**Kick-off: AC servo motor with encoder, 1.8 kW**

Builders of machine tools and transfer lines need a closed servo motor that drives a ballscrew, belt or gearbox and reports its angle to a separate drive. We plan 12,000 a year. It is a middle-priced product: cost matters, but so does a long life.

**Ratings**
- 1.8 kW at 1,500 r/min: 11.5 N m continuous, 28.7 N m for seconds, and 3,000 r/min top speed at reduced torque.
- The drive gives three phases at 200 V, 16.7 A continuous and 42 A peak. It also has the fuses, the overload trip and the emergency stop.
- Angle within one turn to 17 bits, known at power-up, over one serial pair from a 5 V supply.
- Shaft loads: 1,176 N radial at the tip and 490 N thrust. Each main bearing needs a rating life of 20,000 h at 1,500 r/min under that radial load.

**Must fit**
- Flange 180 mm square; pilot 114.3 mm, +0/-0.025, 3.2 mm high; four 13.5 mm holes on a 200 mm circle.
- Shaft end 35 mm, +0.01/0, 76 mm long, its tip 79 mm before the flange face; a keyway for a 10 x 8 key, 60 mm long; M12 thread in the end.
- Box receptacles MS3102A22-22P for power and MS3102A20-29P for the encoder, both on top.

**Limits**
- At most 185 mm behind the flange face, 155 mm above the axis, and no wider than the flange.
- At most 16 kg, so that one fitter can lift it.

**Surroundings**
- Coolant, oil and chips; air up to 40 °C; no fan.
- IP67 with both plugs mated, apart from the shaft opening, which must keep out oil.
- Insulation to class F.

Processes and suppliers are open.

# The design

**1. What the shaft end asks of the bearings**

The front bearing's centre lies 21.5 mm behind the flange face and the rear one's 105 mm, a span of 83.5. The load at the tip overhangs by 100.5.
- Front: 1,176 x 184 / 83.5 = 2,590 N. Rear: 1,176 x 100.5 / 83.5 = 1,415 N.
- A 6207 would sit straight on the 35 mm shaft, but with about 26 kN of rating it lasts (26/2.59)³ million turns, or 11,000 h. I step the shaft up to 45 mm for a 6209 (33.2 kN): 23,000 h.
- A 6206 at the rear (19.5 kN) gives 29,000 h.

The shaft is C45. It is most stressed at the 35 mm shoulder: 1,176 N x 76 mm / 4,209 mm³ = 21 MPa, or 53 with a notch factor of 2.5, against some 250 that C45 stands in reversed bending.

The front bearing takes thrust both ways, between a snap ring and a collar inside, and the bracket's shoulder and the seal cover outside. The rear one slides against a 140 N wave washer, so heat can't jam the pair.

**2. Torque inside 185 mm**

I choose 12 tooth coils and 8 poles. A winding whose coils span several teeth has ends of about 25 mm at each side of the iron. Mine need 11, so the motor would grow from 166 to about 194 mm, over the limit.

- The stack is 50 mm long, with a 96 mm bore and 0.8 mm of air over the rotor's band.
- At an estimated 0.95 T peak in the gap, a pole carries 2/π x 0.95 x 37.7 x 50 mm² = 1.14 mWb.
- With 90 turns in a path, a winding factor of 0.866 and a skew factor of 0.966: 1.5 x 4 x 90 x 0.866 x 0.966 x 1.14 mWb x 23.6 A (peak of 16.7 A) = 12.2 N m. About 0.3 goes in drag, which leaves 11.9.
- The 14 mm teeth carry 0.99 mWb / (14 x 50 x 0.97) = 1.46 T without current. The yoke is 10.5 mm thick between them and stays near 1.1 T.
- At 42 A the teeth begin to saturate. I estimate 29.5 N m at the shaft, only 3% over the need.

**3. Getting the copper in**

A stator in one piece must be wound by a needle through the slots. My neighbouring coils leave less than 0.6 mm between them, so no needle passes. Twelve loose teeth would wind easily, but the bore's roundness would hang on twelve joints. I split the iron into a star, whose teeth are joined by 0.5 mm bridges at the bore, and a yoke ring. Wound bobbins slide on from outside, and the star is glued into the warmed yoke. The price is a little flux lost through the bridges.

Each coil has 45 turns of 1.3 mm wire. With two parallel paths that is 8.35 A / 1.33 mm² = 6.3 A/mm².

**4. A rotor with little cogging and no loose magnets**

Sixteen NdFeB arcs stand in two rows, 7.5° apart: half the cogging's 15° period, so its main wave cancels. One lamination serves both, as its key tab is 3.75° off a pole and half the stack is turned over. Cured glass tape binds the magnets. At 3,000 r/min a 22 g magnet pulls with about 95 N, which puts some 24 MPa in the 0.2 mm band; such tape holds several hundred. Two plates of stainless 304 close the stack and give metal for balancing.

**5. Frame and heat**

A die-cast pot would save a joint, but 1° of draft over 95 mm takes 1.7 mm a side out of the bore. An extruded 6063-T6 frame has straight walls, and its fins cost nothing extra. The stator is shrunk in by 0.24 mm, which carries heat and torque. The grip is 0.17 mm at the loosest and lasts to about 110 °C. The heat test must show a cooler frame, or the yoke's tolerance must be narrowed. A dog-point screw in a groove of the yoke guides the pack in.

Copper loss at rated current is 3 x 16.7² x 0.094 ohm x 1.4 (hot) = 110 W. At 1,500 r/min the drag adds 0.3 N m x 157 rad/s = 47 W. Both leave through the fins and the flange.

**6. Brackets, seals and the clamped bearing**

- Both brackets are A380 and centre in the frame on H6/j6 spigots. Flange corners are 6 mm thick inside an 8 mm rim, with bosses 18 mm high at the mounting holes.
- The seal cover's rim stands 0.3 mm clear, so its screws clamp the bearing. Four M5 at 2 N m give 4 x 2 / (0.18 x 0.005) = 8.9 kN. More torque would bend the free rim further.
- Four O-rings close the covers and brackets. A 45 x 62 x 7 nitrile lip seal runs at 7.1 m/s at top speed.

**7. An encoder that ignores the motor's play**

A disc fixed to the motor's shaft would be shortest. But the front bearing's C3 clearance lets the shaft float axially by some 0.2 mm when thrust beats the wave washer, half the 0.4 mm gap between disc and sensor. So the encoder has its own two 6802 bearings, preloaded with 18 N and bonded. Its hollow shaft sits on a 1:10 taper. A 0.25 mm leaf spring on two posts keeps the housing from turning while it follows the shaft.

The finest track has 1,024 lines; divided by 128 on the main board, that is 131,072 counts, or 17 bits. The circuit for this isn't in the model yet. Two more tracks, of 1,023 and 992 lines, give the angle at power-up.

**8. Wires to the top**

Three 2.5 mm² PTFE leads run from a ring-shaped connection board through a window behind the stator into a cast pedestal. Their slack lets the receptacle be soldered while lifted. Two lugs inside the pedestal fasten it; their pads stand on the frame and set the gasket at 1.1 of its 1.5 mm. The earth pin's lead ends on a bare seat of the frame. Five thin wires (5 V, ground, the serial pair and frame ground) join the encoder receptacle to a plug on the main board.

**Making, at 12,000 a year**
- Die-cast A380, 0.6 mm of stock on machined faces: front bracket, seal cover, rear bracket, encoder cover, pedestal, encoder housing.
- Extruded, bored and milled: frame.
- Stamped from one strip of M400-50A: rotor sheet, star and yoke, 100 of each.
- Stamped: balance plates, spring mount (301).
- Turned: shaft (then ground), encoder shaft (303), bearing spacer (6061).
- Moulded: bobbins (PPS-GF40), dust ring (PBT-GF30).
- Wound: coils, of enamelled copper wire.
- Etched FR4: connection board, detector board, main board.
- Rule-die cut: gaskets (NBR), phase insulators (class F laminate with PET film), labels (PET).
- Bought: magnets, band, bearings, seals, receptacles, code disc, sensor, lamp and fasteners.

**Assembly**
1. Wind the bobbins, stick on the phase insulators, slide them on the star and glue it into the yoke.
2. Solder the three leads to the connection board and the board to the coils, then varnish and bake.
3. Start the set screw and shrink the stator into the hot frame, against its shoulder.
4. Fit the earth lead, pedestal and power receptacle.
5. Press the first balance plate and the rotor core on the shaft, glue on the magnets, add the second plate and the band, balance, and press on the rear bearing.
6. Join rotor, front bearing and front bracket with the snap ring; guide them into the stator.
7. Fit the seal cover, crosswise, then the rear bracket.
8. Build the encoder aside and centre its disc. Draw it on its taper, screw down its spring, and calibrate.
9. Fit the wired encoder receptacle to its cover, plug in the wires, close the cover, test and label.

For service, the encoder comes off behind its cover: an M5 screw jacks it from the taper.

**Check against the brief**

| Target | Verdict |
|---|---|
| 11.5 N m, 1.8 kW | To be tested; estimate 11.9 N m |
| 28.7 N m peak | To be tested; estimate 29.5, a thin margin; if it falls short, the stack must grow into the 19 mm left |
| 3,000 r/min on 200 V | To be tested; back EMF about 133 V, or 145 with cold magnets |
| 17 bits, angle at power-up | Disc and tracks allow it; the main board's interpolator must be added, and accuracy tested |
| Bearing life 20,000 h | Met by calculation: 23,000 and 29,000 h, as long as the 6209 bought is rated at 32 kN or more |
| 490 N thrust | Met; held both ways at the front bearing, by a cover clamped with 8,900 N and a circlip good for over 5,000 |
| Flange, pilot, shaft end, receptacles | Met: 180 square, 13.5 holes on 200; pilot 114.275 to 114.3, 3.2 high; shaft 35 to 35.01, 76 long, tip at 79, keyway 10 x 60, M12; both receptacles as named, on top |
| 185 mm behind the flange | Met: 166 |
| 155 mm above the axis | Met: 140 |
| Width of the flange | Met: 180 |
| 16 kg | Met: 14 |
| IP67, oil at the shaft | To be tested |
| Class F, 40 °C, no fan | Not met with a connection board of FR4; the other materials are chosen for it, but the wire's enamel has yet to be specified for 155 °C; winding temperature to be tested |
| Middle price | Not costed; needs quotes before tooling |

Trade-offs I accept, except the last two, which stay open:
- Many fits are close and need gauging, and the flange's run-out is checked on the finished motor.
- The seal cover depends on a controlled 2 N m.
- The pedestal's die shuts off at only 1.5° round the opening.
- The bobbin has sharp inside corners, where it may crack. They must get a 0.3 mm radius, which fits in the play round the tooth.
- The encoder's spring gives little along the width of its legs, so the taper must run true. Its run-out limit has to be worked out and put on the shaft's drawing.

The connection board lies right behind the hot coils, and ordinary FR4 is good for only about 130 °C. Before release it must be changed to a copper-clad laminate rated for 155 °C, which costs more.

design.py (build123d, millimetres) builds the pieces and their assembly, and ends with product, the parts list, where each made piece names the folder of its shop programs. Its other words: bodies: what moves as one, the first standing still; joins: how the copies of a body hold; joints: a tree, each at 0 in the pose drawn; order: each copy with the way it comes from, and how far; show: about six seconds of the product at work; stands: false if it is held, hung or bolted down; mounted: what a wall, door or bench holds; carries: the load of its use; yearly: how many are made in a year; spec: the ratings, loads, sizes and flows of such a product; drives: what moves each axis; tools: tool points with their payload; harnesses: wires and cables with their ends, holds and runs, cut to length; tolerances: datums, sizes and fits that matter, by piece. Part 1 of 2:

FILE: design.py
"""AC servo motor, 1.8 kW at 1,500 r/min, on a 180 mm flange, with a 17-bit optical encoder.

Round pieces have the motor's axis as Z, pointing to the rear, and Y up. Sizes that end in _at are
distances behind the flange face; those that end in _up are heights above the axis.
"""
import functools
import math

from build123d import *


# ---- Casting, fits and threads
stock = 0.6  # on machined faces of die castings
draft, boss_draft, core_draft = 1, 2, 3
lead_in = 0.5
register_play, spigot_play, glue_gap = 0.01, 0.12, 0.025  # on the diameter: the bearing brackets' transition fits (H6/j6), the covers' spigots, bonded seats
spigot_band = [-0.002, 0.025]  # j6, on the spigots as drawn
bearing_grip = 0.01  # k5 journals
coarse_pitch = {2: 0.4, 2.5: 0.45, 3: 0.5, 4: 0.7, 5: 0.8, 8: 1.25, 12: 1.75}
clearance_d = {2: 2.2, 2.5: 2.7, 3: 3.4, 4: 4.5, 5: 5.5, 8: 9}
cord, gland_depth, gland_width = 2, 1.5, 2.7  # O-rings, squeezed by a quarter
gasket_sheet, gasket_t = 1, 0.8  # as cut, and as clamped

# ---- Front bracket; the flange and pilot are those of the 180 mm servo frame
flange_w, flange_t, flange_corner, ear_t, ear_blend = 180, 18, 30, 8, 1.5
axis_height = flange_w / 2
pilot_d, pilot_h = 114.29, 3.2  # 114.3 +0/-0.025
mount_circle, mount_hole_d, mount_boss_d, mount_tie_w = 200, 13.5, 22, 6
relief_d, relief_outer_d, relief_depth = 124, 156, 0.8
bolt_circle, bolt_angle, bolt_sink_d, bolt_seat_d, bolt_sink, bolt_thread = 185, 30, 16.5, 15, 10.5, 19
recess_d, recess_at = 107, 6.5
front_web, front_hub_d, front_hub_at, front_deck_at, front_deck_d = 6, 96, 36.5, 11, 116  # with the seal cover off, the hub stops the rotor after 0.5
spigot_h, spigot_wall, front_spigot_wall, rib_t, front_rib_at, front_boss_d, front_boss_at = 4.5, 3, 2, 4, 21, 11, 24
side_pocket_r, side_pocket_wall, side_pocket_at, boss_pocket_d, ear_rim = 81.2, 2.4, 7, 4.6, 4.5

# ---- Seal cover, which is also the front bearing's keeper
cover_d, cover_at, dish_d, dish_at = 106, -3, 77, 1
cover_circle, cover_sink_d, cover_sink, cover_thread = 95, 9.5, 5.2, 11.5
pocket_r, pocket_outer_r, pocket_depth, pocket_rib, pocket_boss_d = 41.5, 50, 6, 6, 17
seal_d, seal_w, seal_wall, seal_stop_d, seal_stop = 62, 7, 3.5, 58, 1.5  # DIN 3760 A 45 x 62 x 7
cover_back = recess_at - 0.3  # the rim stands clear, so that the screws clamp the bearing
cover_cord, cover_gland_width, cover_gland_at = 1.5, 2, cover_back + 1.15  # a face seal under the rim

# ---- Frame
frame_at, frame_l = flange_t, 95
rear_at = frame_at + frame_l
tube_d, land_w = 175, 112
fin_count, fin_pitch, fin_t, shallow_gap, shallow_gaps = 15, 7.8, 2.4, 3, 2
flat_w, flat_up, flat_slope = 57, 87.5, 1.5
groove_pitch, groove_depth = 1.5, 0.45
rail_grooves, rail_groove_from, wall_grooves, wall_groove_from, arc_grooves = 10, 34.5, 13, 69.5, 9
extruded_bore, front_bore, rear_bore = 153, 156, 160
seat_up, window_w, window_at, window_l, window_r, window_lip = 86, 24, 100, 16, 5, 0.5  # the gasket's lip keeps the leads off the window's edge
earth_at, earth_room, lug_t = 67, (32, 11), 0.8  # the earth lug lies on the bare seat, in a gap of the gasket

# ---- Rear bracket
rear_rim, rear_pad_l, rear_t = 4, 22, 6
rear_web, rear_dome_d, rear_seat_d, rear_hub_d, rear_hub_h, rear_hole_d = 3.5, 168, 120, 72, 16, 19
rear_ribs, rear_rib_h = (0, 45, 135, 180, 225, 270, 315), 3
stand_at, stand_x, stand_screws, stand_w, stand_thread = 131, 33.5, (-6, 4), 6.5, 6.5  # two posts; their screws are off centre, so the encoder fits one way only

# ---- Pedestal and receptacles (MIL-DTL-5015 box mount: thread, base, hole pitch, bore, rear shell)
power_at, power_up, signal_at, signal_up = 89, 140, 144, 88
power_shell = (34.9, 41.3, 31.75, 30, 31.75)  # MS3102A22-22P, 1 3/8-18 UNEF
signal_shell = (31.75, 38.1, 29.4, 27, 28.6)  # MS3102A20-29P, 1 1/4-18 UNEF
shell_h, shell_base, shell_tail, shell_pitch, shell_turns, insert_top = 23, 3.2, 8, 25.4 / 18, 11, 5
power_pin, signal_pin, pin_top, cup_end = (3.6, 5.5), (1.6, 2.4), 20, -14  # pin and solder cup
shell_wall, bead_from, bead_to, bead_h = 2, -4, -1, 0.6
key_bearing = 90  # seen from above, the polarising keys point to the right, and the pins are lettered clockwise from them
power_pins, signal_pins = ({name: (r * math.sin(a := math.radians(key_bearing + 360 * (k + 0.5) / len(names))), r * math.cos(a)) for names, r in rings for k, name in enumerate(names)}
                           for rings in ([("ABCD", 7.35)], [("ABCDEFGHJKLM", 9), ("NPRST", 4.2)]))
power_base_up, signal_base_up = power_up - shell_h, signal_up - shell_h
pedestal_w, pedestal_l, pedestal_shift, pedestal_top, pedestal_knee, pedestal_r = 50, 56, -5, 42, 14.5, 3
foot_sheet, foot_gap = 1.5, 1.1  # the pedestal's gasket of 60 Shore A, as cut and as clamped
pedestal_up = seat_up + foot_gap
pedestal_h = power_base_up - gasket_t - pedestal_up
pedestal_wall, pedestal_hole_d, pedestal_hole_draft, column_d, column_h, pedestal_thread = 3, 33, 1.5, 8, 9, 6
foot_places, foot_w, foot_t, foot_seat_d = ((-10, -3), (10, -3)), 12, 4, 8.5  # two lugs inside, whose screws and toothed washers fasten and earth it
foot_tip, foot_rise, foot_relief, foot_pad_d = 5, 9, 0.5, 9  # each rises toward the wall, clears the gasket and stands on the frame by a pad, which sets the squeeze
foot_core_x, foot_core, foot_core_h = 19.5, (4.5, 6, 1.5), 16  # and its root is cored from below
plate_size, plate_at, strip_size, strip_place, label_t, label_r = (37, 27), 42, (26, 9), (-5, 8.5), 0.2, 1

# ---- Encoder cover
cap_at, body_l = rear_at + rear_t, 166
cap_d, cap_h, cap_crown, cap_wall, cap_draft = 86, body_l - cap_at, 1.5, 3, 1.5
cap_fins, cap_fin_pitch, cap_fin_t, cap_fin_span, cap_ribs, cap_rib_span = 5, 9.5, 3.2, 100.5, (32, 41.5, 51), 96.5
box_w, box_wall, box_boss_d, box_thread = 39, 3.5, 7, 7.5
box_up = signal_base_up - gasket_t
cap_bore, cap_foot_d, cap_foot, cap_circle, cap_lug_w, cap_thread, cap_boss_d, cap_boss_h = 84, 96, 6, 109, 11, 7.2, 11, 4.5

# ---- Shaft and main bearings (bore, outside, width, inner ring's and outer ring's shoulder)
shaft_d, tip_at, shoulder_at, shoulder_r, shaft_angle = 35, -79, -3, 1, -6
key_w, key_depth, key_l, tip_thread, tip_centre_d = 10, 5, 60, 25, 13.5  # JIS B 1301 keyway, N9, for a 10 x 8 key
front_bearing, front_bearing_at, abutment_d = (45, 85, 19, 57.5, 75), 12, 77  # 6209-2RS C3
rear_bearing, rear_bearing_at, rear_step_d = (30, 62, 16, 40.5, 54), 97, 37  # 6206-2RS C3
track_d, clip_groove_d, clip_t, clip_play = 44.97, 42.5, 1.75, 0.1  # DIN 471 ring
collar_d, core_seat_d, core_grip, tab_w, tab_depth = 54, 50, 0.06, 6, 3
neck_d, neck_l, neck_flat_up, flat_l, rear_float = 15, 6, 5.5, 3, 0.02  # the flat clocks the encoder's shaft
cone_d, cone_l, cone_taper, cone_thread, cone_centre_d = 10, 14, 1 / 10, 10, 5  # the encoder's taper, with an M4 centre screw
cone_at = rear_at + neck_l
wave_d, wave_bore, wave_t, wave_gap, wave_press, waves = 61, 52, 0.55, 3, 0.2, 4

# ---- Stator: 12 tooth coils in star, two paths of two coils in each phase
stack_at, sheet_t, sheets, teeth = 40, 0.5, 100, 12
stack_l = sheets * sheet_t  # packs are stacked to height, within half a sheet
stator_d, stator_bore, shrink_grip = 158, 96, 0.24  # the frame keeps its grip up to 150 C (110 C at the least), and closes the yoke by 0.025 on the radius
tip_play, flank_play = 0.03, 0.05  # round each tooth in its notch, before the frame closes the yoke
lock_at, lock_l, dog_d, dog_l, notch_w, notch_r = 87, 8, 3.5, 2.5, 3.7, 77.8  # the set screw's dog guides the pack into the frame by a groove along the yoke
tooth_w, tooth_r, shoe_r, shoe_tip, bridge, bridge_angle = 14, 67.9, 50.2, 1.2, 0.5, 4
yoke_r, yoke_flat = 67, 30  # the yoke's back is 10.5 thick between the teeth
liner_t, liner_cap, liner_play, stack_play, liner_draft = 1.12, 2.22, 0.25, 0.6, 0.5
cheek_h, cheek_t, cheek_w, outer_cheek_w, cheek_r = 11, 1.1, 26, 30, yoke_r - 0.3
nose_w, nose_h, nose_lead, stop_w, stop_h, stop_t = 9, 1.1, 6, 24, 2, 1.6
copper_d, wire_d = 1.3, 1.4  # JIS C 3202 winding wire: its conductor, and over the enamel
wire_pitch, layer_pitch, cross_share, first_bend_r, bend_centre, lead_h = 1.43, 1.21, 0.2, 2.95, 5.9, 14.5
first_turn_r = shoe_r + cheek_t + wire_pitch / 2
winding = (10, 8, 8, 8, 8, 4)  # wires in each layer; the first and the last are the leads, which complete the 45th turn
paper_size, paper_t, paper_shift = (15, 71), 0.25, -1  # between each coil and its neighbour of another phase
coil_at = stack_at + (stack_l + stack_play) / 2
link_d, link_bore, link_t, link_hole_d, phase_r, phase_angles, phase_hole_d = 146, 84, 2, 1.6, 47, (145, 25, 85), 3
link_at = coil_at + stack_l / 2 + cheek_h
volts, rated_amps, peak_amps = 200, 16.7, 42

# ---- Rotor: 8 poles in two rows
poles, skew, core_d, pole_rib = 8, 7.5, 84, (1.6, 3)
magnet_t, magnet_edge, magnet_w, magnet_l = 5, 1.8, 29, stack_l / 2
band_t, balance_d, balance_t = 0.2, core_d + 2 * magnet_t, 3

# ---- Encoder: it rides on the motor's shaft, and a two-winged leaf spring keeps its housing from turning
housing_at, housing_d, housing_rim, housing_t, housing_hub_d, housing_rib, housing_rib_h = 123, 59, 4, 3, 30, (41, 53), 3
wing_t, wing_w, wing_bend_r, wing_leg_x, wing_span, wing_ring_d, wing_bore = 0.25, 20, 1, 28.5, 74, 38, 25
wing_places, wing_boss_d, wing_thread = [(x, y) for x in (-16, 16) for y in (-7, 7)], 6, 6.5
small_bearing, small_lip, small_abutment_d = (15, 24, 5, 17.9, 22), 1, 22.4  # 6802-2Z
small_clip_d, small_clip_t, spacer_l, spacer_play = 14.3, 1, 5, 0.2
preload_d, preload_bore, preload_t, preload_gap, preload_waves = 23.6, 19, 0.2, 1, 3
small_bearing_at = housing_at + small_clip_t
preload_at = small_bearing_at + small_bearing[2]
small_bearing_end = preload_at + preload_gap + spacer_l + small_bearing[2]
spindle_at, spindle_end, spindle_neck_d, spindle_collar_d, finger_play, socket_end = cone_at + 1, 155, 10, 17.6, 0.05, cone_at + cone_l + 2
centre_screw_at, centre_sink_d, board_hole_d = 141, 7.5, spindle_neck_d + 0.8
disc_at, disc_d, disc_bore, disc_t, disc_float, disc_seat_d, disc_seat_t, track_r = 144, 39, 13, 1, 0.1, 20, 1.4, 17.5
sensor_gap, sensor_w, sensor_t, detector_t = 0.4, 5, 0.9, 1
detector_at = disc_at - sensor_gap - sensor_t - detector_t
detector_r, detector_edge, detector_w, detector_holes, detector_boss_d = 26, 11.8, 28, ((-14, -17.5), (14, -17.5)), 5
dowel_d, dowel_l, dowel_play, dowel_places = 2, 6, 0.05, ((-10.8, -20.8), (10.8, -20.8))
ring_d, ring_wall, ring_circle, ring_angle, ring_post_d, lamp_holder_w, lamp_holder_h = 56, 1.5, 47, 90, 5.5, 8.4, 5
lamp_d, lamp_flange_d, lamp_flange_t, lamp_can_h, lamp_h, lamp_standoff = 4.7, 5.4, 0.3, 4.5, 6.2, 0.8  # TO-46 can with a lens
ring_at, main_at, main_t = 140, 153, 1.6
strip_pins, strip_pitch, strip_r, strip_pin_d, strip_hole_d, socket_r = 12, 1.27, 23, 0.45, 0.65, 16
signal_wires = [("+5V", "H", "red"), ("GND", "G", "black"), ("PS", "C", "blue"), ("NPS", "D", "white"), ("FG", "J", "green")]  # net, receptacle's pin, colour


# ======== Features
def slope(angle, length):
    return length * math.tan(math.radians(angle))


def polar(r, angle, across=0):
    a = math.radians(angle)
    return (r * math.cos(a) - across * math.sin(a), r * math.sin(a) + across * math.cos(a))


def on_circle(d, count, start):
    return [polar(d / 2, start + k * 360 / count) for k in range(count)]


def on_square(pitch):
    return [(x * pitch / 2, y * pitch / 2) for x, y in ((1, 1), (-1, 1), (-1, -1), (1, -1))]


def turned(points, mode=Mode.ADD):
    """Revolves a half section of (r, z) or (r, z, corner radius) about Z."""
    with BuildSketch(Plane.XZ) as half:
        with BuildLine():
            Polyline([p[:2] for p in points], close=True)
        make_face()
        for r, z, radius in (p for p in points if len(p) == 3):
            fillet(half.vertices().sort_by_distance((r, z, 0))[0], radius)
    revolve(half.sketch, Axis.Z, mode=mode)


def ring(bore, d, start, end, mode=Mode.ADD):
    turned([(bore / 2, start), (d / 2, start), (d / 2, end), (bore / 2, end)], mode)


def holes(places, section):
    """Cuts a hole of that half section at each place."""
    with BuildPart(mode=Mode.PRIVATE) as tool:
        turned([(0, section[0][1]), *section] + ([(0, section[-1][1])] if section[-1][0] else []))
    with Locations(*places):
        add(tool.part, mode=Mode.SUBTRACT)


def plain(d, start, end):
    return [(d / 2, start), (d / 2, end)]


def drill_depth(m, thread):
    return thread + 1.6 * coarse_pitch[m]


def tapped(m, face, thread, way=1):
    """A blind tapped hole that goes in at z = face, along +Z or -Z."""
    core, deep = (m - coarse_pitch[m]) / 2, drill_depth(m, thread)
    return [(r, face + way * z) for r, z in ((m / 2, 0), (m / 2, thread), (core, thread), (core, deep), (0, deep + slope(20, core)))]


def body_outline():
    """The frame's outline without its fins, which both brackets follow."""
    with BuildSketch() as s:
        Circle(tube_d / 2)
        Rectangle(flange_w, land_w)
        Rectangle(land_w, flange_w)
        fillet(s.vertices(), 1.5)
    return s.sketch


bolt_places = on_circle(bolt_circle, 4, bolt_angle)
mount_places = on_circle(mount_circle, 4, 45)
cover_places = on_circle(cover_circle, 4, 45)
cap_places = on_circle(cap_circle, 4, 45)
stand_places = [(side * stand_x, y) for side in (-1, 1) for y in stand_screws]
ring_places = on_circle(ring_circle, 3, ring_angle)
strip_places = [((k - (strip_pins - 1) / 2) * strip_pitch, -strip_r) for k in range(strip_pins)]
tooth_angles = [k * 360 / teeth for k in range(teeth)]


# ======== Housing
def front_bracket_casting():
    back, spigot_r, bore_r = flange_t + stock, front_bore / 2, front_bearing[1] / 2
    spigot_end, nose, floor = back + spigot_h, -pilot_h - stock, front_bearing_at + front_bearing[2] - stock
    with BuildPart() as p:
        with BuildSketch(Plane.XY.offset(-stock)):
            RectangleRounded(flange_w, flange_w, flange_corner)
        extrude(amount=ear_t + stock, taper=draft)
        fillet(p.edges().group_by(Axis.Z)[-1], ear_blend)
        with BuildSketch(Plane.XY.offset(ear_t)):  # the ears are dished behind
            RectangleRounded(flange_w - 2 * ear_rim, flange_w - 2 * ear_rim, flange_corner - ear_rim)
        extrude(amount=front_web - ear_t, taper=2 * core_draft, mode=Mode.SUBTRACT)
        with BuildSketch(Plane.XY.offset(-stock)):
            add(body_outline())
        extrude(amount=back + stock, taper=draft)
        with BuildSketch(Plane.XY.offset(front_web)):
            with Locations(mount_places):
                Circle(mount_boss_d / 2)
        extrude(amount=back - front_web, taper=boss_draft)
        fillet([e for e in p.edges().group_by(Axis.Z)[-1] if e.is_closed], ear_blend)
        with BuildSketch(Plane.XY.offset(front_web)):
            with PolarLocations(tube_d / 2, 4, 45):
                Rectangle(2 * mount_tie_w, mount_tie_w)
        extrude(amount=flange_t - front_web - 1, taper=boss_draft)
        # spigot, hollow back, bearing hub, ribs and screw bosses
        turned([(0, back), (spigot_r + stock, back), (spigot_r + stock - 0.2, spigot_end), (0, spigot_end)])
        turned([(0, front_web), (spigot_r - front_spigot_wall - 0.5, front_web, 1), (spigot_r - front_spigot_wall, spigot_end), (0, spigot_end)], Mode.SUBTRACT)
        turned([(0, front_web - 1), (front_deck_d / 2 + 3, front_web - 1), (front_deck_d / 2 + 3, front_web), (front_deck_d / 2 + 0.3, front_web, 1.5), (front_deck_d / 2, front_deck_at, 2),
                (front_hub_d / 2 + 0.9, front_deck_at, 2), (front_hub_d / 2, front_hub_at + stock, 1.5), (0, front_hub_at + stock)])
        with BuildSketch(Plane.XY.offset(front_web)):
            with PolarLocations((front_hub_d + front_bore) / 4 - 1.5, 8):
                Rectangle((front_bore - front_hub_d) / 2, rib_t + 1)
        extrude(amount=front_rib_at - front_web, taper=core_draft)
        with BuildSketch(Plane.XY.offset(front_web)):
            with Locations(cover_places):
                Circle(front_boss_d / 2 + 1)
        extrude(amount=front_boss_at - front_web, taper=core_draft)
        with BuildSketch(Plane.XY.offset(back)) as pockets:
            Circle(tube_d / 2 - side_pocket_wall)
            with PolarLocations(0, 2, 0, 180):
                Rectangle(flange_w - 2 * side_pocket_wall - 1, land_w - 2 * side_pocket_wall - 1)
            Circle(side_pocket_r, mode=Mode.SUBTRACT)
            with Locations(bolt_places):
                Circle(bolt_seat_d / 2 + side_pocket_wall, mode=Mode.SUBTRACT)
            with PolarLocations(bolt_circle / 2, 4, bolt_angle):
                Rectangle(2 * bolt_sink_d, boss_pocket_d + 2 * side_pocket_wall, mode=Mode.SUBTRACT)
            fillet(pockets.vertices(), 1.2)
        extrude(amount=side_pocket_at - back, taper=core_draft, mode=Mode.SUBTRACT)
        holes(on_circle(bolt_circle - bolt_sink_d, 4, bolt_angle), [(boss_pocket_d / 2, back), (boss_pocket_d / 2 - 0.5, bolt_sink + 2)])
        # pilot, the relief ring round it, and the cored bores
        turned([(0, nose), (pilot_d / 2 + stock - 0.2, nose), (pilot_d / 2 + stock, -stock), (0, -stock)])
        turned([(relief_d / 2 - 0.3, -stock), (relief_d / 2, relief_depth), (relief_outer_d / 2, relief_depth), (relief_outer_d / 2 + 0.3, -stock)], Mode.SUBTRACT)
        holes([(0, 0)], [(recess_d / 2 - 0.3, nose), (recess_d / 2 - 0.85, recess_at - stock), (bore_r - 0.3, recess_at - stock), (bore_r - 1.15, floor),
                         (abutment_d / 2, floor), (abutment_d / 2 - 0.5, front_hub_at + stock)])
        holes(cover_places, [(1.85, recess_at - stock), (1.3, recess_at + cover_thread)])
        holes(mount_places, [(mount_hole_d / 2 - 0.3, -stock), (mount_hole_d / 2 - 1.1, back)])
        holes(bolt_places, [(bolt_sink_d / 2, -stock), (bolt_sink_d / 2 - 0.55, bolt_sink - stock), (clearance_d[8] / 2 - 0.3, bolt_sink - stock), (clearance_d[8] / 2 - 0.85, back)])
    return p.part


front_seats = [(recess_d / 2, recess_at), *((front_bearing[1] / 2 + out, z) for out, z in (
    (cover_gland_width, recess_at), (cover_gland_width, cover_gland_at), (0.3, cover_gland_at), (0, cover_gland_at + 2 * lead_in), (0, front_bearing_at + front_bearing[2])))]


def make_front_bracket():
    spigot_r, end = (front_bore - register_play) / 2, flange_t + spigot_h
    with BuildPart() as p:
        add(front_bracket_casting())
        turned([(0, -pilot_h - 1), (0, -pilot_h), (pilot_d / 2 - lead_in, -pilot_h), (pilot_d / 2, lead_in - pilot_h), (pilot_d / 2, 0), (flange_w, 0), (flange_w, -pilot_h - 1)], Mode.SUBTRACT)
        turned([(front_deck_d / 2, end + 1), (front_deck_d / 2, end), (spigot_r - lead_in, end), (spigot_r, end - lead_in), (spigot_r, flange_t), (flange_w, flange_t), (flange_w, end + 1)], Mode.SUBTRACT)
        holes([(0, 0)], [(recess_d / 2 + lead_in, -pilot_h), (recess_d / 2, lead_in - pilot_h), *front_seats])
        split(bisect_by=Plane.XY.offset(front_hub_at), keep=Keep.BOTTOM)
        holes(mount_places, plain(mount_hole_d, 0, flange_t))
        holes(bolt_places, plain(bolt_seat_d, 0, bolt_sink) + plain(clearance_d[8], bolt_sink, flange_t))
        holes(cover_places, tapped(5, recess_at, cover_thread))
    return p.part


def seal_cover_casting():
    """Z = 0 is the flange face. The die parts at the back of the rim."""
    back, end, bore_r, hub_r, hub_end = cover_back + stock, front_bearing_at + stock, front_bearing[1] / 2, seal_d / 2 + seal_wall, dish_at + seal_w + seal_stop
    with BuildPart() as p:
        turned([(seal_d / 2 - 0.3, dish_at), (dish_d / 2 - 0.5, dish_at, 1.5), (dish_d / 2, cover_at, 0.6), (cover_d / 2 + 0.3, cover_at), (cover_d / 2 + stock, back),
                (bore_r + stock, back), (bore_r + 0.3, end), (abutment_d / 2, end), (abutment_d / 2 - 0.5, dish_at + seal_wall, 1), (hub_r + 0.4, dish_at + seal_wall, 1),
                (hub_r, hub_end, 0.8), (seal_stop_d / 2 - 0.2, hub_end), (seal_stop_d / 2, dish_at + seal_w - stock), (seal_d / 2 - 0.75, dish_at + seal_w - stock)])
        with BuildSketch(Plane.XY.offset(cover_at)) as pockets:
            Circle(pocket_outer_r)
            Circle(pocket_r, mode=Mode.SUBTRACT)
            Rectangle(cover_d, pocket_rib, mode=Mode.SUBTRACT)
            Rectangle(pocket_rib, cover_d, mode=Mode.SUBTRACT)
            with Locations(cover_places):
                Circle(pocket_boss_d / 2, mode=Mode.SUBTRACT)
            fillet(pockets.vertices(), 1.2)
        extrude(amount=pocket_depth, taper=2 * core_draft, mode=Mode.SUBTRACT)
        fillet(p.edges().filter_by_position(Axis.Z, cover_at + pocket_depth - 0.01, cover_at + pocket_depth + 0.01), 0.5)
        holes(cover_places, [(cover_sink_d / 2 - 0.3, cover_at), (cover_sink_d / 2 - 0.7, cover_at + cover_sink - stock)])
    return p.part


def make_seal_cover():
    r = (front_bearing[1] - spigot_play) / 2
    with BuildPart() as p:
        add(seal_cover_casting())
        turned([(cover_d, cover_at), (cover_d / 2 - lead_in, cover_at), (cover_d / 2, cover_at + lead_in), (cover_d / 2, cover_back), (r, cover_back), (r, front_bearing_at - lead_in),
                (r - lead_in, front_bearing_at), (0, front_bearing_at), (0, front_bearing_at + 1), (cover_d, front_bearing_at + 1)], Mode.SUBTRACT)
        holes([(0, 0)], [(seal_d / 2 + lead_in, dish_at), (seal_d / 2, dish_at + 2 * lead_in), (seal_d / 2, dish_at + seal_w)])
        holes(cover_places, plain(cover_sink_d, cover_at, cover_at + cover_sink) + plain(clearance_d[5], cover_at + cover_sink, cover_back))
    return p.part


def frame_section():
    """The extrusion: a tube with three finned lands, a label flat between two grooved rails, and a screw boss in each land."""
    half, edge = flange_w / 2, land_w / 2
    with BuildSketch() as gaps:
        for k in range(fin_count - 1):
            across = (k + 1 - fin_count / 2) * fin_pitch
            root = half - shallow_gap if k >= fin_count - 1 - shallow_gaps else math.sqrt((tube_d / 2) ** 2 - across ** 2)
            with Locations((root, across)):
                RectangleRounded(edge, fin_pitch - fin_t, 1.5, align=(Align.MIN, Align.CENTER))
    with BuildSketch() as notch:
        with Locations([p for k in range(wall_grooves) for p in ((edge, wall_groove_from + k * groove_pitch), (wall_groove_from + k * groove_pitch, edge))]):
            RegularPolygon(groove_depth, 4)
        span = math.degrees(groove_pitch / (tube_d / 2)) * (arc_grooves - 1)
        with PolarLocations(tube_d / 2 + 0.02, arc_grooves, 45 - span / 2, span, endpoint=True):
            RegularPolygon(groove_depth, 4)
    with BuildSketch() as s:
        Circle(tube_d / 2)
        Rectangle(flange_w, land_w)
        Rectangle(land_w, flange_w)
        with PolarLocations(0, 3, 180, 270):
            add(gaps.sketch, mode=Mode.SUBTRACT)
        Polygon((-flat_w / 2, flat_up), (flat_w / 2, flat_up), (flat_w / 2 + flat_slope, half), (-flat_w / 2 - flat_slope, half), align=None, mode=Mode.SUBTRACT)
        fillet([v for v in s.vertices() if max(abs(v.X), abs(v.Y)) > half - 0.01], 0.8)
        with PolarLocations(0, 4):
            add(notch.sketch, mode=Mode.SUBTRACT)
        with Locations([(side * (rail_groove_from + k * groove_pitch), half) for k in range(rail_grooves) for side in (-1, 1)]):
            RegularPolygon(groove_depth, 4, mode=Mode.SUBTRACT)
        Circle(extruded_bore / 2, mode=Mode.SUBTRACT)
    return s.sketch


stator_stop, stator_lead = stack_at - frame_at, 2
frame_bore = [(front_bore / 2 + gland_width, 0), (front_bore / 2 + gland_width, gland_depth), (front_bore / 2, gland_depth), (front_bore / 2, stator_stop),
              *plain(stator_d, stator_stop, stator_stop + stack_l), (rear_bore / 2, stator_stop + stack_l + stator_lead), (rear_bore / 2, frame_l - gland_depth),
              (rear_bore / 2 + gland_width, frame_l - gland_depth), (rear_bore / 2 + gland_width, frame_l)]
seat_play = 0.2
seat_from = power_at + pedestal_shift - pedestal_l / 2 - seat_play - frame_at


def make_frame():
    seat = Plane((0, seat_up, 0), x_dir=(-1, 0, 0), z_dir=(0, 1, 0))
    with BuildPart() as p:
        extrude(frame_section(), frame_l)
        holes([(0, 0)], frame_bore)
        holes(bolt_places, tapped(8, 0, bolt_thread))
        holes(bolt_places, tapped(8, frame_l, bolt_thread, -1))
        with BuildSketch(seat):  # the seat that locates the pedestal, and the window for the leads
            with Locations((0, seat_from)):
                RectangleRounded(pedestal_w + 2 * seat_play, frame_l, pedestal_r + seat_play, align=(Align.CENTER, Align.MIN))
        extrude(amount=flat_up - seat_up, mode=Mode.SUBTRACT)
        with BuildSketch(seat):
            with Locations((0, window_at - frame_at)):
                RectangleRounded(window_w, window_l, window_r)
        extrude(amount=front_bore / 2 - seat_up, mode=Mode.SUBTRACT)
        holes([seat.location * Pos(x, y + power_at - frame_at) for x, y in (*foot_places, (0, earth_at - power_at))], plain(4, 0, notch_r - seat_up))
        holes([seat.location * Pos(0, lock_at - frame_at)], plain(5, 0, notch_r - seat_up))
    return p.part


stand_h = stand_at - rear_at


def rear_bracket_casting():
    """Z = 0 is the joint with the frame, where the die parts."""
    spigot_r, bore_r, dome, nose, top = rear_bore / 2, rear_bearing[1] / 2, rear_t - 0.5, -spigot_h - stock, stand_h + stock
    web, seat, pilot = dome - rear_web, rear_t + stock, rear_t + spigot_h + stock
    with BuildPart() as p:
        with BuildSketch(Plane.XY.offset(-stock)):
            add(body_outline())
        extrude(amount=rear_rim + stock, taper=boss_draft)
        with BuildSketch(Plane.XY.offset(-stock)):
            with PolarLocations(0, 4):
                with Locations((flange_w / 2, land_w / 2)):
                    RectangleRounded(rear_pad_l, rear_pad_l, 1.5, align=Align.MAX)
        extrude(amount=rear_t + 2 * stock, taper=boss_draft)
        # dome, seat and pilot of the encoder cover, and the encoder's posts
        turned([(0, 0), (rear_dome_d / 2, 0), (rear_dome_d / 2, rear_rim), (rear_dome_d / 2 - 2, dome), (rear_seat_d / 2 + 1, dome), (rear_seat_d / 2, seat), (cap_bore / 2 + stock, seat),
                (cap_bore / 2 + 0.3, pilot), (cap_bore / 2 - 2.5, pilot), (cap_bore / 2 - 2.9, seat, 0.8), (0, seat)])
        with BuildSketch(Plane.XY.offset(dome)):
            with Locations([(side * stand_x, sum(stand_screws) / 2) for side in (-1, 1)]):
                SlotCenterToCenter(stand_screws[1] - stand_screws[0], stand_w + 2 * slope(boss_draft, top - dome), rotation=90)
        extrude(amount=top - dome, taper=boss_draft)
        # spigot, hollow front, bearing hub, ribs and bosses
        turned([(0, -stock), (spigot_r + stock, -stock), (spigot_r + 0.35, nose), (0, nose)])
        turned([(0, web), (spigot_r - spigot_wall - 0.5, web, 1.5), (spigot_r - spigot_wall, nose), (0, nose)], Mode.SUBTRACT)
        turned([(0, web + 1), (rear_hub_d / 2 + 4, web + 1), (rear_hub_d / 2 + 4, web), (rear_hub_d / 2 + 0.8, web, 2), (rear_hub_d / 2, -rear_hub_h, 1), (0, -rear_hub_h)])
        with BuildSketch(Plane.XY.offset(web)):
            with Locations([Rot(0, 0, a) * Pos((rear_hub_d + rear_bore) / 4 - 1.5, 0) for a in rear_ribs]):
                Rectangle((rear_bore - rear_hub_d) / 2, rib_t)
        extrude(amount=-web - rear_rib_h, taper=2 * core_draft)
        with BuildSketch(Plane.XY.offset(web)):
            with Locations(cap_places):
                Circle(cap_boss_d / 2)
        extrude(amount=-web - cap_boss_h, taper=2 * boss_draft)
        holes(cap_places, [(1.5, seat), (1.15, 0)])
        holes([(0, 0)], [(bore_r - 0.3, -rear_hub_h), (bore_r - 1.05, wave_gap - stock), (rear_hole_d / 2 - 0.3, wave_gap - stock), (rear_hole_d / 2 - 0.7, seat)])
    return p.part


def make_rear_bracket():
    spigot_r, pilot_r, bore_r, pilot = (rear_bore - register_play) / 2, (cap_bore - spigot_play) / 2, (rear_bearing[1] + rear_float) / 2, rear_t + spigot_h
    with BuildPart() as p:
        add(rear_bracket_casting())
        turned([(spigot_r - 5, -spigot_h - 1), (spigot_r - 5, -spigot_h), (spigot_r - lead_in, -spigot_h), (spigot_r, lead_in - spigot_h), (spigot_r, 0), (flange_w, 0), (flange_w, -spigot_h - 1)], Mode.SUBTRACT)
        holes([(0, 0)], [(bore_r + lead_in, -rear_hub_h), (bore_r, 2 * lead_in - rear_hub_h), (bore_r, wave_gap), (rear_hole_d / 2, wave_gap), (rear_hole_d / 2, pilot)])
        turned([(pilot_r - 3.5, pilot + 1), (pilot_r - 3.5, pilot), (pilot_r - lead_in, pilot), (pilot_r, pilot - lead_in), (pilot_r, rear_t), (flange_w, rear_t), (flange_w, pilot + 1)], Mode.SUBTRACT)
        split(bisect_by=Plane.XY.offset(stand_h), keep=Keep.BOTTOM)
        holes(bolt_places, plain(clearance_d[8], 0, rear_t))
        holes(cap_places, tapped(4, rear_t, cap_thread, -1))
        holes(stand_places, tapped(3, stand_h, stand_thread, -1))
    return p.part


def pedestal_body(wall, top):
    """An upright foot and a pyramid, or the room inside them."""
    lean = slope(boss_draft if wall else draft, pedestal_knee + stock)
    share = (top - pedestal_knee) / (pedestal_h - pedestal_knee)
    knee = (pedestal_w - 2 * lean, pedestal_l - 2 * lean, pedestal_shift)
    rows = [(-stock, pedestal_w, pedestal_l, pedestal_shift), (pedestal_knee, *knee), (top, *(a + (b - a) * share for a, b in zip(knee, (pedestal_top, pedestal_top, 0))))]
    with BuildPart() as p:
        for z, wide, long, shift in rows:
            with BuildSketch(Plane.XY.offset(z)):
                with Locations((0, shift)):
                    RectangleRounded(wide - 2 * wall, long - 2 * wall, pedestal_r - wall / 2)
        loft(ruled=True)
    return p.part


def pedestal_well():
    """The receptacle's opening, which narrows down to the two lugs and their screws' seats."""
    top, floor = pedestal_h + stock, foot_t + stock
    r = pedestal_hole_d / 2 - slope(pedestal_hole_draft, top - floor - foot_rise)
    with BuildPart() as p:
        turned([(0, floor), (r - foot_rise, floor), (r, floor + foot_rise, foot_rise), (pedestal_hole_d / 2, top), (0, top)])
        with BuildSketch(Plane.XY.offset(floor)):
            with Locations(*foot_places):
                Circle(foot_pad_d / 2)
        extrude(amount=foot_rise + 2, taper=-core_draft)
    return p.part


def pedestal_casting():
    """Z is up; the origin is under the receptacle, on the gasket."""
    top, deck, corner = pedestal_h + stock, pedestal_h - pedestal_wall, (power_shell[2] - column_d) / 2
    with BuildPart() as room:
        add(pedestal_body(pedestal_wall, deck))
        with BuildSketch(Plane.XY.offset(top)):
            grow = slope(core_draft, column_h + stock)
            with Locations(on_square(2 * (corner + column_d))):
                RectangleRounded(2 * (column_d + grow), 2 * (column_d + grow), column_d / 2 + grow)
        extrude(amount=-column_h - stock, taper=core_draft, mode=Mode.SUBTRACT)
        with BuildSketch(Plane.XY.offset(top)):
            with Locations([(math.copysign(pedestal_w / 2, x), y) for x, y in foot_places]):
                SlotCenterToCenter(pedestal_w - 2 * foot_tip - foot_w, foot_w + 2 * slope(boss_draft, top))
        extrude(amount=foot_relief - top, taper=boss_draft, mode=Mode.SUBTRACT)
    with BuildPart() as p:
        add(pedestal_body(0, top))
        add(room.part, mode=Mode.SUBTRACT)
        add(pedestal_well(), mode=Mode.SUBTRACT)
        with BuildSketch(Plane.XY.offset(foot_relief)):
            with Locations(*foot_places):
                Circle(foot_pad_d / 2)
        extrude(amount=-foot_relief - foot_gap - stock, taper=core_draft)
        with BuildSketch(Plane.XY.offset(foot_relief)):
            with Locations([(math.copysign(foot_core_x, x), y) for x, y in foot_places]):
                RectangleRounded(*foot_core)
        extrude(amount=foot_core_h, taper=core_draft, mode=Mode.SUBTRACT)
    return p.part


def make_pedestal():
    with BuildPart() as p:
        add(pedestal_casting())
        split(bisect_by=Plane.XY.offset(-foot_gap))
        ring(pedestal_hole_d, 2 * pedestal_l, -foot_gap, 0, Mode.SUBTRACT)
        split(bisect_by=Plane.XY.offset(pedestal_h), keep=Keep.BOTTOM)
        holes(foot_places, plain(clearance_d[4], -foot_gap, foot_t) + plain(foot_seat_d, foot_t, foot_t + stock))
        holes(on_square(power_shell[2]), tapped(3, pedestal_h, pedestal_thread, -1))
    return p.part


cap_rim = cap_h - cap_crown
cap_lean = slope(cap_draft, cap_rim)
cap_room = [(0, -stock), (cap_d / 2 - cap_wall + cap_lean, -stock), (cap_d / 2 - cap_wall, cap_rim - cap_wall, 1.5), (cap_d / 4, cap_h - cap_wall), (0, cap_h - cap_wall)]
box_top = Plane((0, box_up, signal_at - cap_at), x_dir=(-1, 0, 0), z_dir=(0, 1, 0))


def encoder_cover_casting():
    """Z = 0 is the joint with the rear bracket, where the die parts. A slide forms the receptacle's box."""
    box_h, fin_l = box_up + stock - cap_d / 3, cap_rim - 0.5 + stock
    with BuildPart() as p:
        turned([(0, -stock), (cap_foot_d / 2 + 0.3, -stock), (cap_foot_d / 2, cap_foot - 0.5), (cap_d / 2 + cap_lean - 0.1, cap_foot - 0.2), (cap_d / 2, cap_rim, 0.4), (cap_d / 4, cap_h), (0, cap_h)])
        with BuildSketch(Plane.XY.offset(-stock)):
            with GridLocations(0, cap_fin_pitch, 1, cap_fins):
                SlotOverall(cap_fin_span, cap_fin_t)
        extrude(amount=fin_l, taper=draft)
        with BuildSketch(Plane.XY.offset(-stock)):
            with Locations([Rot(0, 0, turn + side * a) * Pos(cap_rib_span / 2 - 5, 0) for a in cap_ribs for side in (-1, 1) for turn in (0, 180)]):
                SlotOverall(10, cap_fin_t)
        extrude(amount=fin_l, taper=draft)
        with BuildSketch(Plane.XY.offset(-stock)):  # screw lugs
            with PolarLocations((cap_circle - cap_lug_w) / 2, 4, 45):
                SlotCenterToCenter(cap_lug_w, cap_lug_w)
        extrude(amount=cap_foot + stock, taper=core_draft)
        with BuildSketch(box_top.offset(stock - box_h)):
            RectangleRounded(box_w + 2 * slope(draft, box_h), box_w + 2 * slope(draft, box_h), 2.5)
        extrude(amount=box_h, taper=draft)
        with BuildSketch(box_top.offset(stock)) as well:
            Rectangle(box_w - 2 * box_wall, box_w - 2 * box_wall)
            with Locations(on_square(signal_shell[2])):
                Circle(box_boss_d / 2, mode=Mode.SUBTRACT)
            fillet(well.vertices(), 2.2)
        extrude(amount=-box_h, taper=boss_draft, mode=Mode.SUBTRACT)
        turned(cap_room, Mode.SUBTRACT)
    return p.part


def make_encoder_cover():
    with BuildPart() as p:
        add(encoder_cover_casting())
        split(bisect_by=Plane.XY)
        holes([(0, 0)], plain(cap_bore + 2 * gland_width, 0, gland_depth) + plain(cap_bore, gland_depth, spigot_h + 0.2) + [(cap_bore / 2 - 1.5, spigot_h + 1.7)])
        holes(cap_places, plain(clearance_d[4], 0, cap_foot))
        split(bisect_by=box_top, keep=Keep.BOTTOM)
        holes([box_top.location * Pos(place) for place in on_square(signal_shell[2])], tapped(3, 0, box_thread, -1))
    return p.part


def make_pedestal_gasket():
    with BuildPart() as p:
        with BuildSketch():
            with Locations((0, pedestal_shift)):
                RectangleRounded(pedestal_w, pedestal_l, pedestal_r)
            with Locations((0, window_at - power_at)):
                RectangleRounded(window_w - 2 * window_lip, window_l - 2 * window_lip, window_r - window_lip, mode=Mode.SUBTRACT)
            with Locations((0, earth_at - power_at)):
                RectangleRounded(*earth_room, pedestal_r, mode=Mode.SUBTRACT)
            with Locations(*foot_places):
                Circle(foot_pad_d / 2 + lead_in, mode=Mode.SUBTRACT)
        extrude(amount=foot_sheet)
    return p.part


def receptacle_gasket(shell, wide):
    with BuildPart() as p:
        with BuildSketch():
            RectangleRounded(wide, wide, pedestal_r)
            Circle(shell[4] / 2 + 0.5, mode=Mode.SUBTRACT)
            with Locations(on_square(shell[2])):
                Circle(clearance_d[3] / 2, mode=Mode.SUBTRACT)
        extrude(amount=gasket_sheet)
    return p.part


def make_power_gasket():
    return receptacle_gasket(power_shell, pedestal_top)


def make_encoder_gasket():
    return receptacle_gasket(signal_shell, box_w)


def label(size):
    with BuildPart() as p:
        with BuildSketch():
            RectangleRounded(*size, label_r)
        extrude(amount=label_t)
    return p.part


def make_rating_label():
    return label(plate_size)


def make_serial_label():
    return label(strip_size)


# ======== Rotor
core_from, core_to = stack_at - balance_t, stack_at + stack_l + balance_t
clip_at, tail_at = front_bearing_at - clip_t, cone_at + cone_l
shaft_steps = [(shaft_d, tip_at, shoulder_at), (track_d, shoulder_at, clip_at - clip_play), (clip_groove_d, clip_at - clip_play, front_bearing_at),
               (front_bearing[0] + bearing_grip, front_bearing_at, front_bearing_at + front_bearing[2]), (collar_d, front_bearing_at + front_bearing[2], core_from),
               (core_seat_d + core_grip, core_from, core_to + 1), (rear_step_d, core_to + 1, rear_bearing_at), (rear_bearing[0] + bearing_grip, rear_bearing_at, rear_at),
               (neck_d, rear_at, cone_at)]  # diameter, from, to


def cone(z):
    """The point of the encoder's taper at z."""
    return ((cone_d - cone_taper * (z - cone_at)) / 2, z)


def rim(part, d, z):
    return [e for e in part.edges().filter_by(GeomType.CIRCLE) if abs(e.radius - d / 2) < 0.001 and abs(e.arc_center.Z - z) < 0.001]


def make_shaft():
    """Z = 0 is the flange face."""
    with BuildPart() as p:
        turned([(0, tip_at), *[(d / 2, z) for d, *ends in shaft_steps for z in ends], cone(cone_at), cone(tail_at - lead_in), (cone(tail_at)[0] - lead_in, tail_at), (0, tail_at)])
        fillet(rim(p, shaft_d, shoulder_at), shoulder_r)
        chamfer([e for d, z, _ in shaft_steps[:2] for e in rim(p, d, z)] + [e for d, _, z in (shaft_steps[5], *shaft_steps[7:]) for e in rim(p, d, z)], lead_in)
        holes([(0, 0)], [(tip_centre_d / 2, tip_at), (6, tip_at + slope(60, tip_centre_d / 2 - 6)), *tapped(12, tip_at, tip_thread)[1:]])
        holes([(0, 0)], [(cone_centre_d / 2, tail_at), (2, tail_at - slope(60, cone_centre_d / 2 - 2)), *tapped(4, tail_at, cone_thread, -1)[1:]])
        for wide, up, end, long in ((key_w, shaft_d / 2 - key_depth, tip_at, key_l), (tab_w, core_seat_d / 2 - tab_depth, core_to + 1, core_to - core_from + 0.5)):
            with BuildSketch(Plane((0, up, end), x_dir=(0, 0, 1), z_dir=(0, 1, 0))):
                SlotOverall(2 * long, wide)
            extrude(amount=key_depth, mode=Mode.SUBTRACT)
        with Locations((0, neck_flat_up, cone_at)):
            Box(neck_d, neck_d, flat_l, align=(Align.CENTER, Align.MIN, Align.MAX), mode=Mode.SUBTRACT)
    return p.part


def rotor_sheet():
    """The key tab stands half the skew off a pole, so the sheets that are turned over carry the second magnet row."""
    with BuildSketch() as s:
        Circle(core_d / 2)
        with PolarLocations(core_d / 2, poles, 180 / poles + skew / 2):
            RectangleRounded(*pole_rib, 0.3)
        Circle(core_seat_d / 2, mode=Mode.SUBTRACT)
        with Locations((0, core_seat_d / 2)):
            RectangleRounded(tab_w - 0.2, 2 * tab_depth - 1, 0.5)
    return s.sketch


def make_rotor_lamination():
    with BuildPart() as p:
        extrude(rotor_sheet(), sheet_t)
    return p.part


def make_balance_plate():
    with BuildPart() as p:
        ring(core_seat_d, balance_d, 0, balance_t)
        chamfer(rim(p, core_seat_d, 0), lead_in)
    return p.part


def make_magnet():  # its back is one arc, for a sinusoidal field
    inner, half = core_d / 2, magnet_w / 2
    foot = math.sqrt(inner ** 2 - half ** 2)
    with BuildPart() as p:
        with BuildSketch():
            with BuildLine():
                ThreePointArc((foot, -half), (inner, 0), (foot, half))
                ThreePointArc((foot + magnet_edge, -half), (inner + magnet_t, 0), (foot + magnet_edge, half))
                for side in (-1, 1):
                    Line((foot + magnet_edge, side * half), (foot, side * half))
            make_face()
        extrude(amount=magnet_l, dir=(0, 0, 1))
    return p.part


def make_retaining_band():  # it binds the balance plates too
    with BuildPart() as p:
        ring(balance_d, balance_d + 2 * band_t, -balance_t, stack_l + balance_t)
    return p.part


# ======== Stator
def round_the_teeth(half):
    """Corners (along, across, radius) of half a tooth pitch, mirrored and repeated."""
    return [(*polar(u, a, side * v), r) for a in tooth_angles for side in (-1, 1) for u, v, r in half[::side]]


shoe_angle = (360 / teeth - bridge_angle) / 2
star_outline = round_the_teeth([(tooth_r, tooth_w / 2, 0.4), (shoe_r, tooth_w / 2, 0.25),
                                (*polar(stator_bore / 2 + shoe_tip, shoe_angle - 0.4), 0.3), (*polar(stator_bore / 2 + bridge, 180 / teeth, -slope(bridge_angle / 2, stator_bore / 2)), 0.3)])
yoke_outline = round_the_teeth([(tooth_r + tip_play, tooth_w / 2 + flank_play, 0.25), (yoke_r, tooth_w / 2 + flank_play, 0.25), (yoke_r, yoke_flat / 2, 1)])


def rounded_outline(corners):
    with BuildSketch() as s:
        Polygon(*[c[:2] for c in corners], align=None)
        for radius in {c[2] for c in corners}:
            fillet([v for v in s.vertices() if any(r == radius and math.dist((x, y), (v.X, v.Y)) < 0.001 for x, y, r in corners)], radius)
    return s.sketch


def make_tooth_lamination():
    with BuildPart() as p:
        with BuildSketch():
            add(rounded_outline(star_outline))
            Circle(stator_bore / 2, mode=Mode.SUBTRACT)
        extrude(amount=sheet_t)
    return p.part


def make_yoke_lamination():
    with BuildPart() as p:
        with BuildSketch():
            Circle((stator_d + shrink_grip) / 2)
            add(rounded_outline(yoke_outline), mode=Mode.SUBTRACT)
            with Locations((0, notch_r)):
                RectangleRounded(notch_w, notch_w, 0.3, align=(Align.CENTER, Align.MIN), mode=Mode.SUBTRACT)
        extrude(amount=sheet_t)
    return p.part

def bobbin_window():
    """The tooth's room in the bobbin; it widens toward the shoe."""
    long = cheek_r + stop_h - shoe_r
    grow = 2 * slope(liner_draft, cheek_r - shoe_r)
    with BuildPart() as p:
        with BuildSketch(Plane.XZ.offset(shoe_r)):
            Rectangle(stack_l + stack_play + grow, tooth_w + liner_play + grow)
        extrude(amount=long, taper=liner_draft)
    return p.part


def make_tooth_insulator():
    """A seamless bobbin. The origin is on the motor's axis, X runs to the rear and -Y along the tooth; the mould parts at Z = 0.
    A wedge on the outer cheek leads the tooth into the yoke's notch, and a rib stops it on the yoke's rear face."""
    end, corner = stack_l / 2 + cheek_h, (Align.MIN, Align.MAX)
    with BuildPart() as p:
        for r, wide in ((shoe_r, cheek_w), (cheek_r - cheek_t, outer_cheek_w)):
            with BuildSketch():
                with Locations((-end, -r)):
                    Rectangle(2 * end, cheek_t, align=corner)
            extrude(amount=wide / 2, taper=liner_draft)
        with BuildSketch(Plane.XZ.offset(shoe_r + cheek_t / 2)) as sleeve:
            Trapezoid(stack_l + 2 * liner_cap, tooth_w / 2 + liner_t, 90 - liner_draft, align=(Align.CENTER, Align.MIN))
            fillet(sleeve.vertices().group_by(Axis.Y)[-1], liner_cap)
        extrude(amount=cheek_r - shoe_r - cheek_t)
        with BuildSketch():
            with Locations(((stack_l - stack_play) / 2, cheek_t / 2 - cheek_r)):
                Rectangle(stop_t, stop_h + cheek_t / 2, align=corner)
        extrude(amount=stop_w / 2, taper=liner_draft)
        with BuildPart():
            with BuildSketch():
                Polygon(*[(x, -cheek_r - h) for x, h in ((lead_in - end, -cheek_t / 2), (lead_in - end, 0.2), (nose_lead - end, nose_h), (-stack_l / 2, nose_h), (-stack_l / 2, -cheek_t / 2))], align=None)
            extrude(amount=tooth_w / 2, taper=liner_draft)
            split(bisect_by=Plane((-end, 0, nose_w / 2), z_dir=((nose_w - tooth_w) / 2, 0, nose_lead)), keep=Keep.BOTTOM)
        mirror(about=Plane.XY)
        add(bobbin_window(), mode=Mode.SUBTRACT)
    return p.part


def make_phase_insulator():
    with BuildPart() as p:
        with BuildSketch():
            RectangleRounded(*paper_size, label_r)
        extrude(amount=paper_t)
    return p.part


def coil_wires():
    """Each wire's layer, and its place along the tooth. A layer lies in the grooves of the one below, and leaves a lane at the inner cheek for the first lead."""
    wires, x = [], first_turn_r - wire_pitch
    for layer, count in enumerate(winding):
        for k in range(count):
            x += (-1) ** layer * wire_pitch / (2 if layer and not k else 1)
            wires.append((layer, x))
    return wires


def coil_bends():
    """The wire's bends as (start, end, radius). It travels along the tooth, and climbs a layer, in the two front bends, where the layers stand further apart."""
    bends, wires = [], coil_wires()
    for (last_layer, last_x), (layer, x) in zip(wires, wires[1:]):
        turns_outward = layer > last_layer and x > last_x
        cross_x = min(last_x, x) + cross_share * wire_pitch if layer == last_layer else last_x - turns_outward * wire_pitch
        long = stack_l / 2 + first_bend_r + layer * layer_pitch
        for side, end, level, x_from, x_to, eased in ((1, -1, last_layer, last_x, cross_x, turns_outward), (-1, -1, layer, cross_x, x, 0), (-1, 1, layer, x, x, layer), (1, 1, layer, x, x, layer)):
            wide, radius = bend_centre + first_bend_r + level * layer_pitch, first_bend_r + eased * layer_pitch
            first, second = ((side * wide, end * (long - radius)), (side * (wide - radius), end * long))[::-side * end]
            bends.append((Vector(x_from, *first), Vector(x_to, *second), radius))
    return bends[:-2]


coil_leads = [Vector(p.X, p.Y, stack_l / 2 + lead_h) for p in (coil_bends()[0][0], coil_bends()[-1][1])]
paper_angle = math.degrees(math.atan2(layer_pitch, (winding[-2] - winding[-1] - 0.5) * wire_pitch))  # the phase insulator lies on the corners of the two top layers
paper_place = Pos(coil_leads[1].X, coil_leads[1].Y) * Rot(0, 0, -paper_angle) * Plane.XZ.offset(wire_d / 2).location * Pos(paper_shift, 0)


def make_coil():
    with BuildPart() as p:
        with BuildLine() as path:
            reached = coil_leads[0]
            for start, end, radius in coil_bends():
                out, travel = Vector(1, 0, 0).cross(Line(reached, start) % 1), start.X - end.X
                quarter = Helix(4 * abs(travel), abs(travel), radius, lefthand=travel < 0, mode=Mode.PRIVATE) if travel else CenterArc((0, 0), radius, 0, 90, mode=Mode.PRIVATE)
                add(Plane(start - out * radius, x_dir=out, z_dir=(1 if travel < 0 else -1, 0, 0)) * quarter.edge())
                reached = end
            Line(reached, coil_leads[1])
        with BuildSketch(Plane(coil_leads[0], z_dir=(0, 0, -1))):
            Circle(wire_d / 2)
        sweep(path=path.wire(), is_frenet=True)
    return p.part


coil_starts, coil_ends = ([polar(lead.X, a, lead.Y) for a in tooth_angles] for lead in coil_leads)
phase_places = [polar(phase_r, a) for a in phase_angles]


def make_connection_board():
    with BuildPart() as p:
        ring(link_bore, link_d, 0, link_t)
        holes(coil_starts + coil_ends, plain(link_hole_d, 0, link_t))
        holes(phase_places, plain(phase_hole_d, 0, link_t))
    return p.part


# ======== Encoder
wing_rise = stand_at - housing_at + wing_t


def make_spring_mount():
    """A ring under the encoder's housing, with two cranked wings: stiff about the axis, soft along and across it."""
    half = [(0, 0), (wing_leg_x, 0), (wing_leg_x, wing_rise), (wing_span / 2, wing_rise), (wing_span / 2, wing_rise + wing_t), (wing_leg_x - wing_t, wing_rise + wing_t), (wing_leg_x - wing_t, wing_t), (0, wing_t)]
    with BuildPart() as p:
        with BuildSketch(Plane.XZ) as side:
            Polygon(*half, align=None)
            for bends, radius in (((2, 6), wing_bend_r), ((1, 5), wing_bend_r + wing_t)):
                fillet([side.vertices().sort_by_distance((*half[k], 0))[0] for k in bends], radius)
            mirror(about=Plane.YZ)
        extrude(amount=wing_w / 2, both=True)
        fillet([e for e in p.edges().filter_by(Axis.Z) if abs(e.center().X) > stand_x], 2 * wing_bend_r)
        ring(0, wing_ring_d, 0, wing_t)
        holes([(0, 0)], plain(wing_bore, 0, wing_t))
        holes(wing_places, plain(clearance_d[2.5], 0, wing_t))
        holes(stand_places, plain(clearance_d[3], wing_rise, wing_rise + wing_t))
    return p.part


housing_plate_at, hub_end = ring_at - housing_t, small_bearing_end + small_lip
housing_rib_at = housing_plate_at - housing_rib_h


def encoder_housing_casting():
    """Z = 0 is the flange face. The die parts at the front of the plate."""
    hub_r, (rib_r, rib_outer_r), nose, plate, rim_at = housing_hub_d / 2, (d / 2 for d in housing_rib), housing_at - stock, housing_plate_at, housing_plate_at + housing_rim
    with BuildPart() as p:
        turned([(small_bearing[1] / 2 - 0.3, nose), (hub_r, nose), (hub_r + 0.6, plate, 0.8), (rib_r - 0.3, plate, 0.8), (rib_r, housing_rib_at, 0.5), (rib_outer_r, housing_rib_at, 0.5),
                (rib_outer_r + 0.3, plate, 0.8), (housing_d / 2 + stock, plate), (housing_d / 2 + 0.35, rim_at), (ring_d / 2 + 0.4, rim_at), (ring_d / 2 + 0.15, ring_at),
                (hub_r + 0.2, ring_at), (hub_r, hub_end), (small_abutment_d / 2 - 0.5, hub_end)])
        with BuildSketch(Plane.XY.offset(plate)):
            with Locations(wing_places):
                Circle(wing_boss_d / 2 + slope(boss_draft, plate - nose))
        extrude(amount=nose - plate, taper=boss_draft)
        with BuildSketch(Plane.XY.offset(ring_at)):
            for screw_place, dowel_place in zip(detector_holes, dowel_places):
                SlotCenterPoint((Vector(screw_place) + Vector(dowel_place)) / 2, screw_place, detector_boss_d + 0.4)
        extrude(amount=detector_at + stock - ring_at, taper=2 * core_draft)
    return p.part


housing_bore = [((small_bearing[1] + glue_gap) / 2 + out, z) for out, z in ((lead_in, housing_at), (0, housing_at + lead_in), (0, small_bearing_end))] + plain(small_abutment_d, small_bearing_end, hub_end + 0.5)


def make_encoder_housing():
    with BuildPart() as p:
        add(encoder_housing_casting())
        ring(0, housing_d, housing_at, detector_at, Mode.INTERSECT)
        holes([(0, 0)], housing_bore)
        holes(wing_places, tapped(2.5, housing_at, wing_thread))
        holes(ring_places, plain(2.5, housing_rib_at, ring_at))
        holes(detector_holes, plain(2, housing_rib_at, detector_at))
        holes(dowel_places, plain(dowel_d, housing_rib_at, detector_at))
    return p.part


spacer_d, spacer_bore = small_bearing[1] - spacer_play, 20


def make_bearing_spacer():
    with BuildPart() as p:
        ring(spacer_bore, spacer_d, 0, spacer_l)
    return p.part


finger_at, journal_r, pilot_end = cone_at - flat_l + 1, (small_bearing[0] - glue_gap) / 2, disc_at + disc_t + 0.5
spindle_section = [(journal_r - 0.3, finger_at), (journal_r, finger_at + 0.3), (journal_r, small_bearing_end), (spindle_collar_d / 2, small_bearing_end),
                   (spindle_collar_d / 2, disc_at - disc_seat_t), (disc_seat_d / 2, disc_at - disc_seat_t), (disc_seat_d / 2, disc_at),
                   (disc_bore / 2 - disc_float, disc_at), (disc_bore / 2 - disc_float, pilot_end - 0.3), (disc_bore / 2 - disc_float - 0.3, pilot_end),
                   (spindle_neck_d / 2, pilot_end), (spindle_neck_d / 2, spindle_end - 0.3), (spindle_neck_d / 2 - 0.3, spindle_end)]
spindle_socket = [(cone(spindle_at)[0] + 0.3, finger_at), (cone(spindle_at)[0] + 0.3, spindle_at), cone(spindle_at + lead_in), cone(socket_end)]


def make_encoder_shaft():
    """Z = 0 is the flange face. It sits on the motor's taper, and a finger over the neck's flat clocks it. The centre screw passes an M5 thread, by which it is jacked off."""
    with BuildPart() as p:
        turned([(0, finger_at), *spindle_section, (0, spindle_end)])
        ring(small_clip_d, disc_seat_d, small_bearing_at - small_clip_t - clip_play, small_bearing_at, Mode.SUBTRACT)
        holes([(0, 0)], spindle_socket + plain(5, socket_end, centre_screw_at) + plain(centre_sink_d, centre_screw_at, spindle_end))
        with Locations((0, neck_flat_up + finger_play, spindle_at)):
            Box(disc_seat_d, disc_seat_d, neck_l, align=(Align.CENTER, Align.MAX, Align.MAX), mode=Mode.SUBTRACT)
    return p.part


def make_code_disc():
    with BuildPart() as p:
        ring(disc_bore, disc_d, 0, disc_t)
    return p.part


def make_photo_sensor():
    with BuildPart() as p:
        Box(sensor_w, sensor_w, sensor_t, align=(Align.CENTER, Align.CENTER, Align.MIN))
    return p.part


ring_h = main_at - ring_at


def make_dust_ring():
    """It closes the room between housing and main board; a bridge holds the lamp over the disc's track. The mould parts at the top."""
    lean, top = slope(draft, ring_h), Plane.XY.offset(ring_h)
    with BuildPart() as p:
        with BuildSketch(top):
            with PolarLocations(ring_circle / 2 + ring_post_d / 2, 3, ring_angle):
                SlotCenterToCenter(ring_post_d, ring_post_d + 2 * lean)
        extrude(amount=-ring_h, taper=draft)
        with BuildSketch(top):
            with Locations((0, -track_r)):
                Rectangle(ring_d, ring_wall + 0.2)
        extrude(amount=-lamp_holder_h, taper=draft)
        with BuildSketch(top):
            with Locations((0, -track_r)):
                Circle(lamp_holder_w / 2)
        extrude(amount=-lamp_holder_h, taper=draft)
        ring(0, ring_d - ring_wall, 0, ring_h, Mode.INTERSECT)
        turned([(ring_d / 2 - ring_wall + lean, 0), (ring_d / 2, 0), (ring_d / 2 + lean, ring_h), (ring_d / 2 - ring_wall, ring_h)])
        holes(ring_places, [(clearance_d[2.5] / 2, 0), (clearance_d[2.5] / 2 + lean, ring_h)])
        seat = ring_h - lamp_standoff - lamp_flange_t
        holes([(0, -track_r)], [(lamp_d / 2 + 0.03, ring_h - lamp_holder_h), (lamp_d / 2 + 0.08, seat), (lamp_flange_d / 2 + 0.1, seat), (lamp_flange_d / 2 + 0.15, ring_h)])
    return p.part


detector_corners = [polar(detector_r, -42), (detector_w / 2, -detector_edge), (-detector_w / 2, -detector_edge), polar(detector_r, 222)]


def make_detector_board():
    with BuildPart() as p:
        with BuildSketch():
            with BuildLine():
                Polyline(detector_corners)
                ThreePointArc(detector_corners[-1], (0, -detector_r), detector_corners[0])
            make_face()
        extrude(amount=detector_t)
        holes(detector_holes, plain(clearance_d[2], 0, detector_t))
        holes(dowel_places, plain(dowel_d + dowel_play, 0, detector_t))
        holes(strip_places, plain(strip_hole_d, 0, detector_t))
    return p.part


lamp_pitch, lamp_hole_d = 2.54, 0.7
lamp_places = [(-lamp_pitch / 2, -track_r), (lamp_pitch / 2, -track_r)]


def make_main_board():
    with BuildPart() as p:
        ring(board_hole_d, ring_d, 0, main_t)
        holes(ring_places, plain(clearance_d[2.5], 0, main_t))
        holes(strip_places, plain(strip_hole_d, 0, main_t))
        holes(lamp_places, plain(lamp_hole_d, 0, main_t))
    return p.part
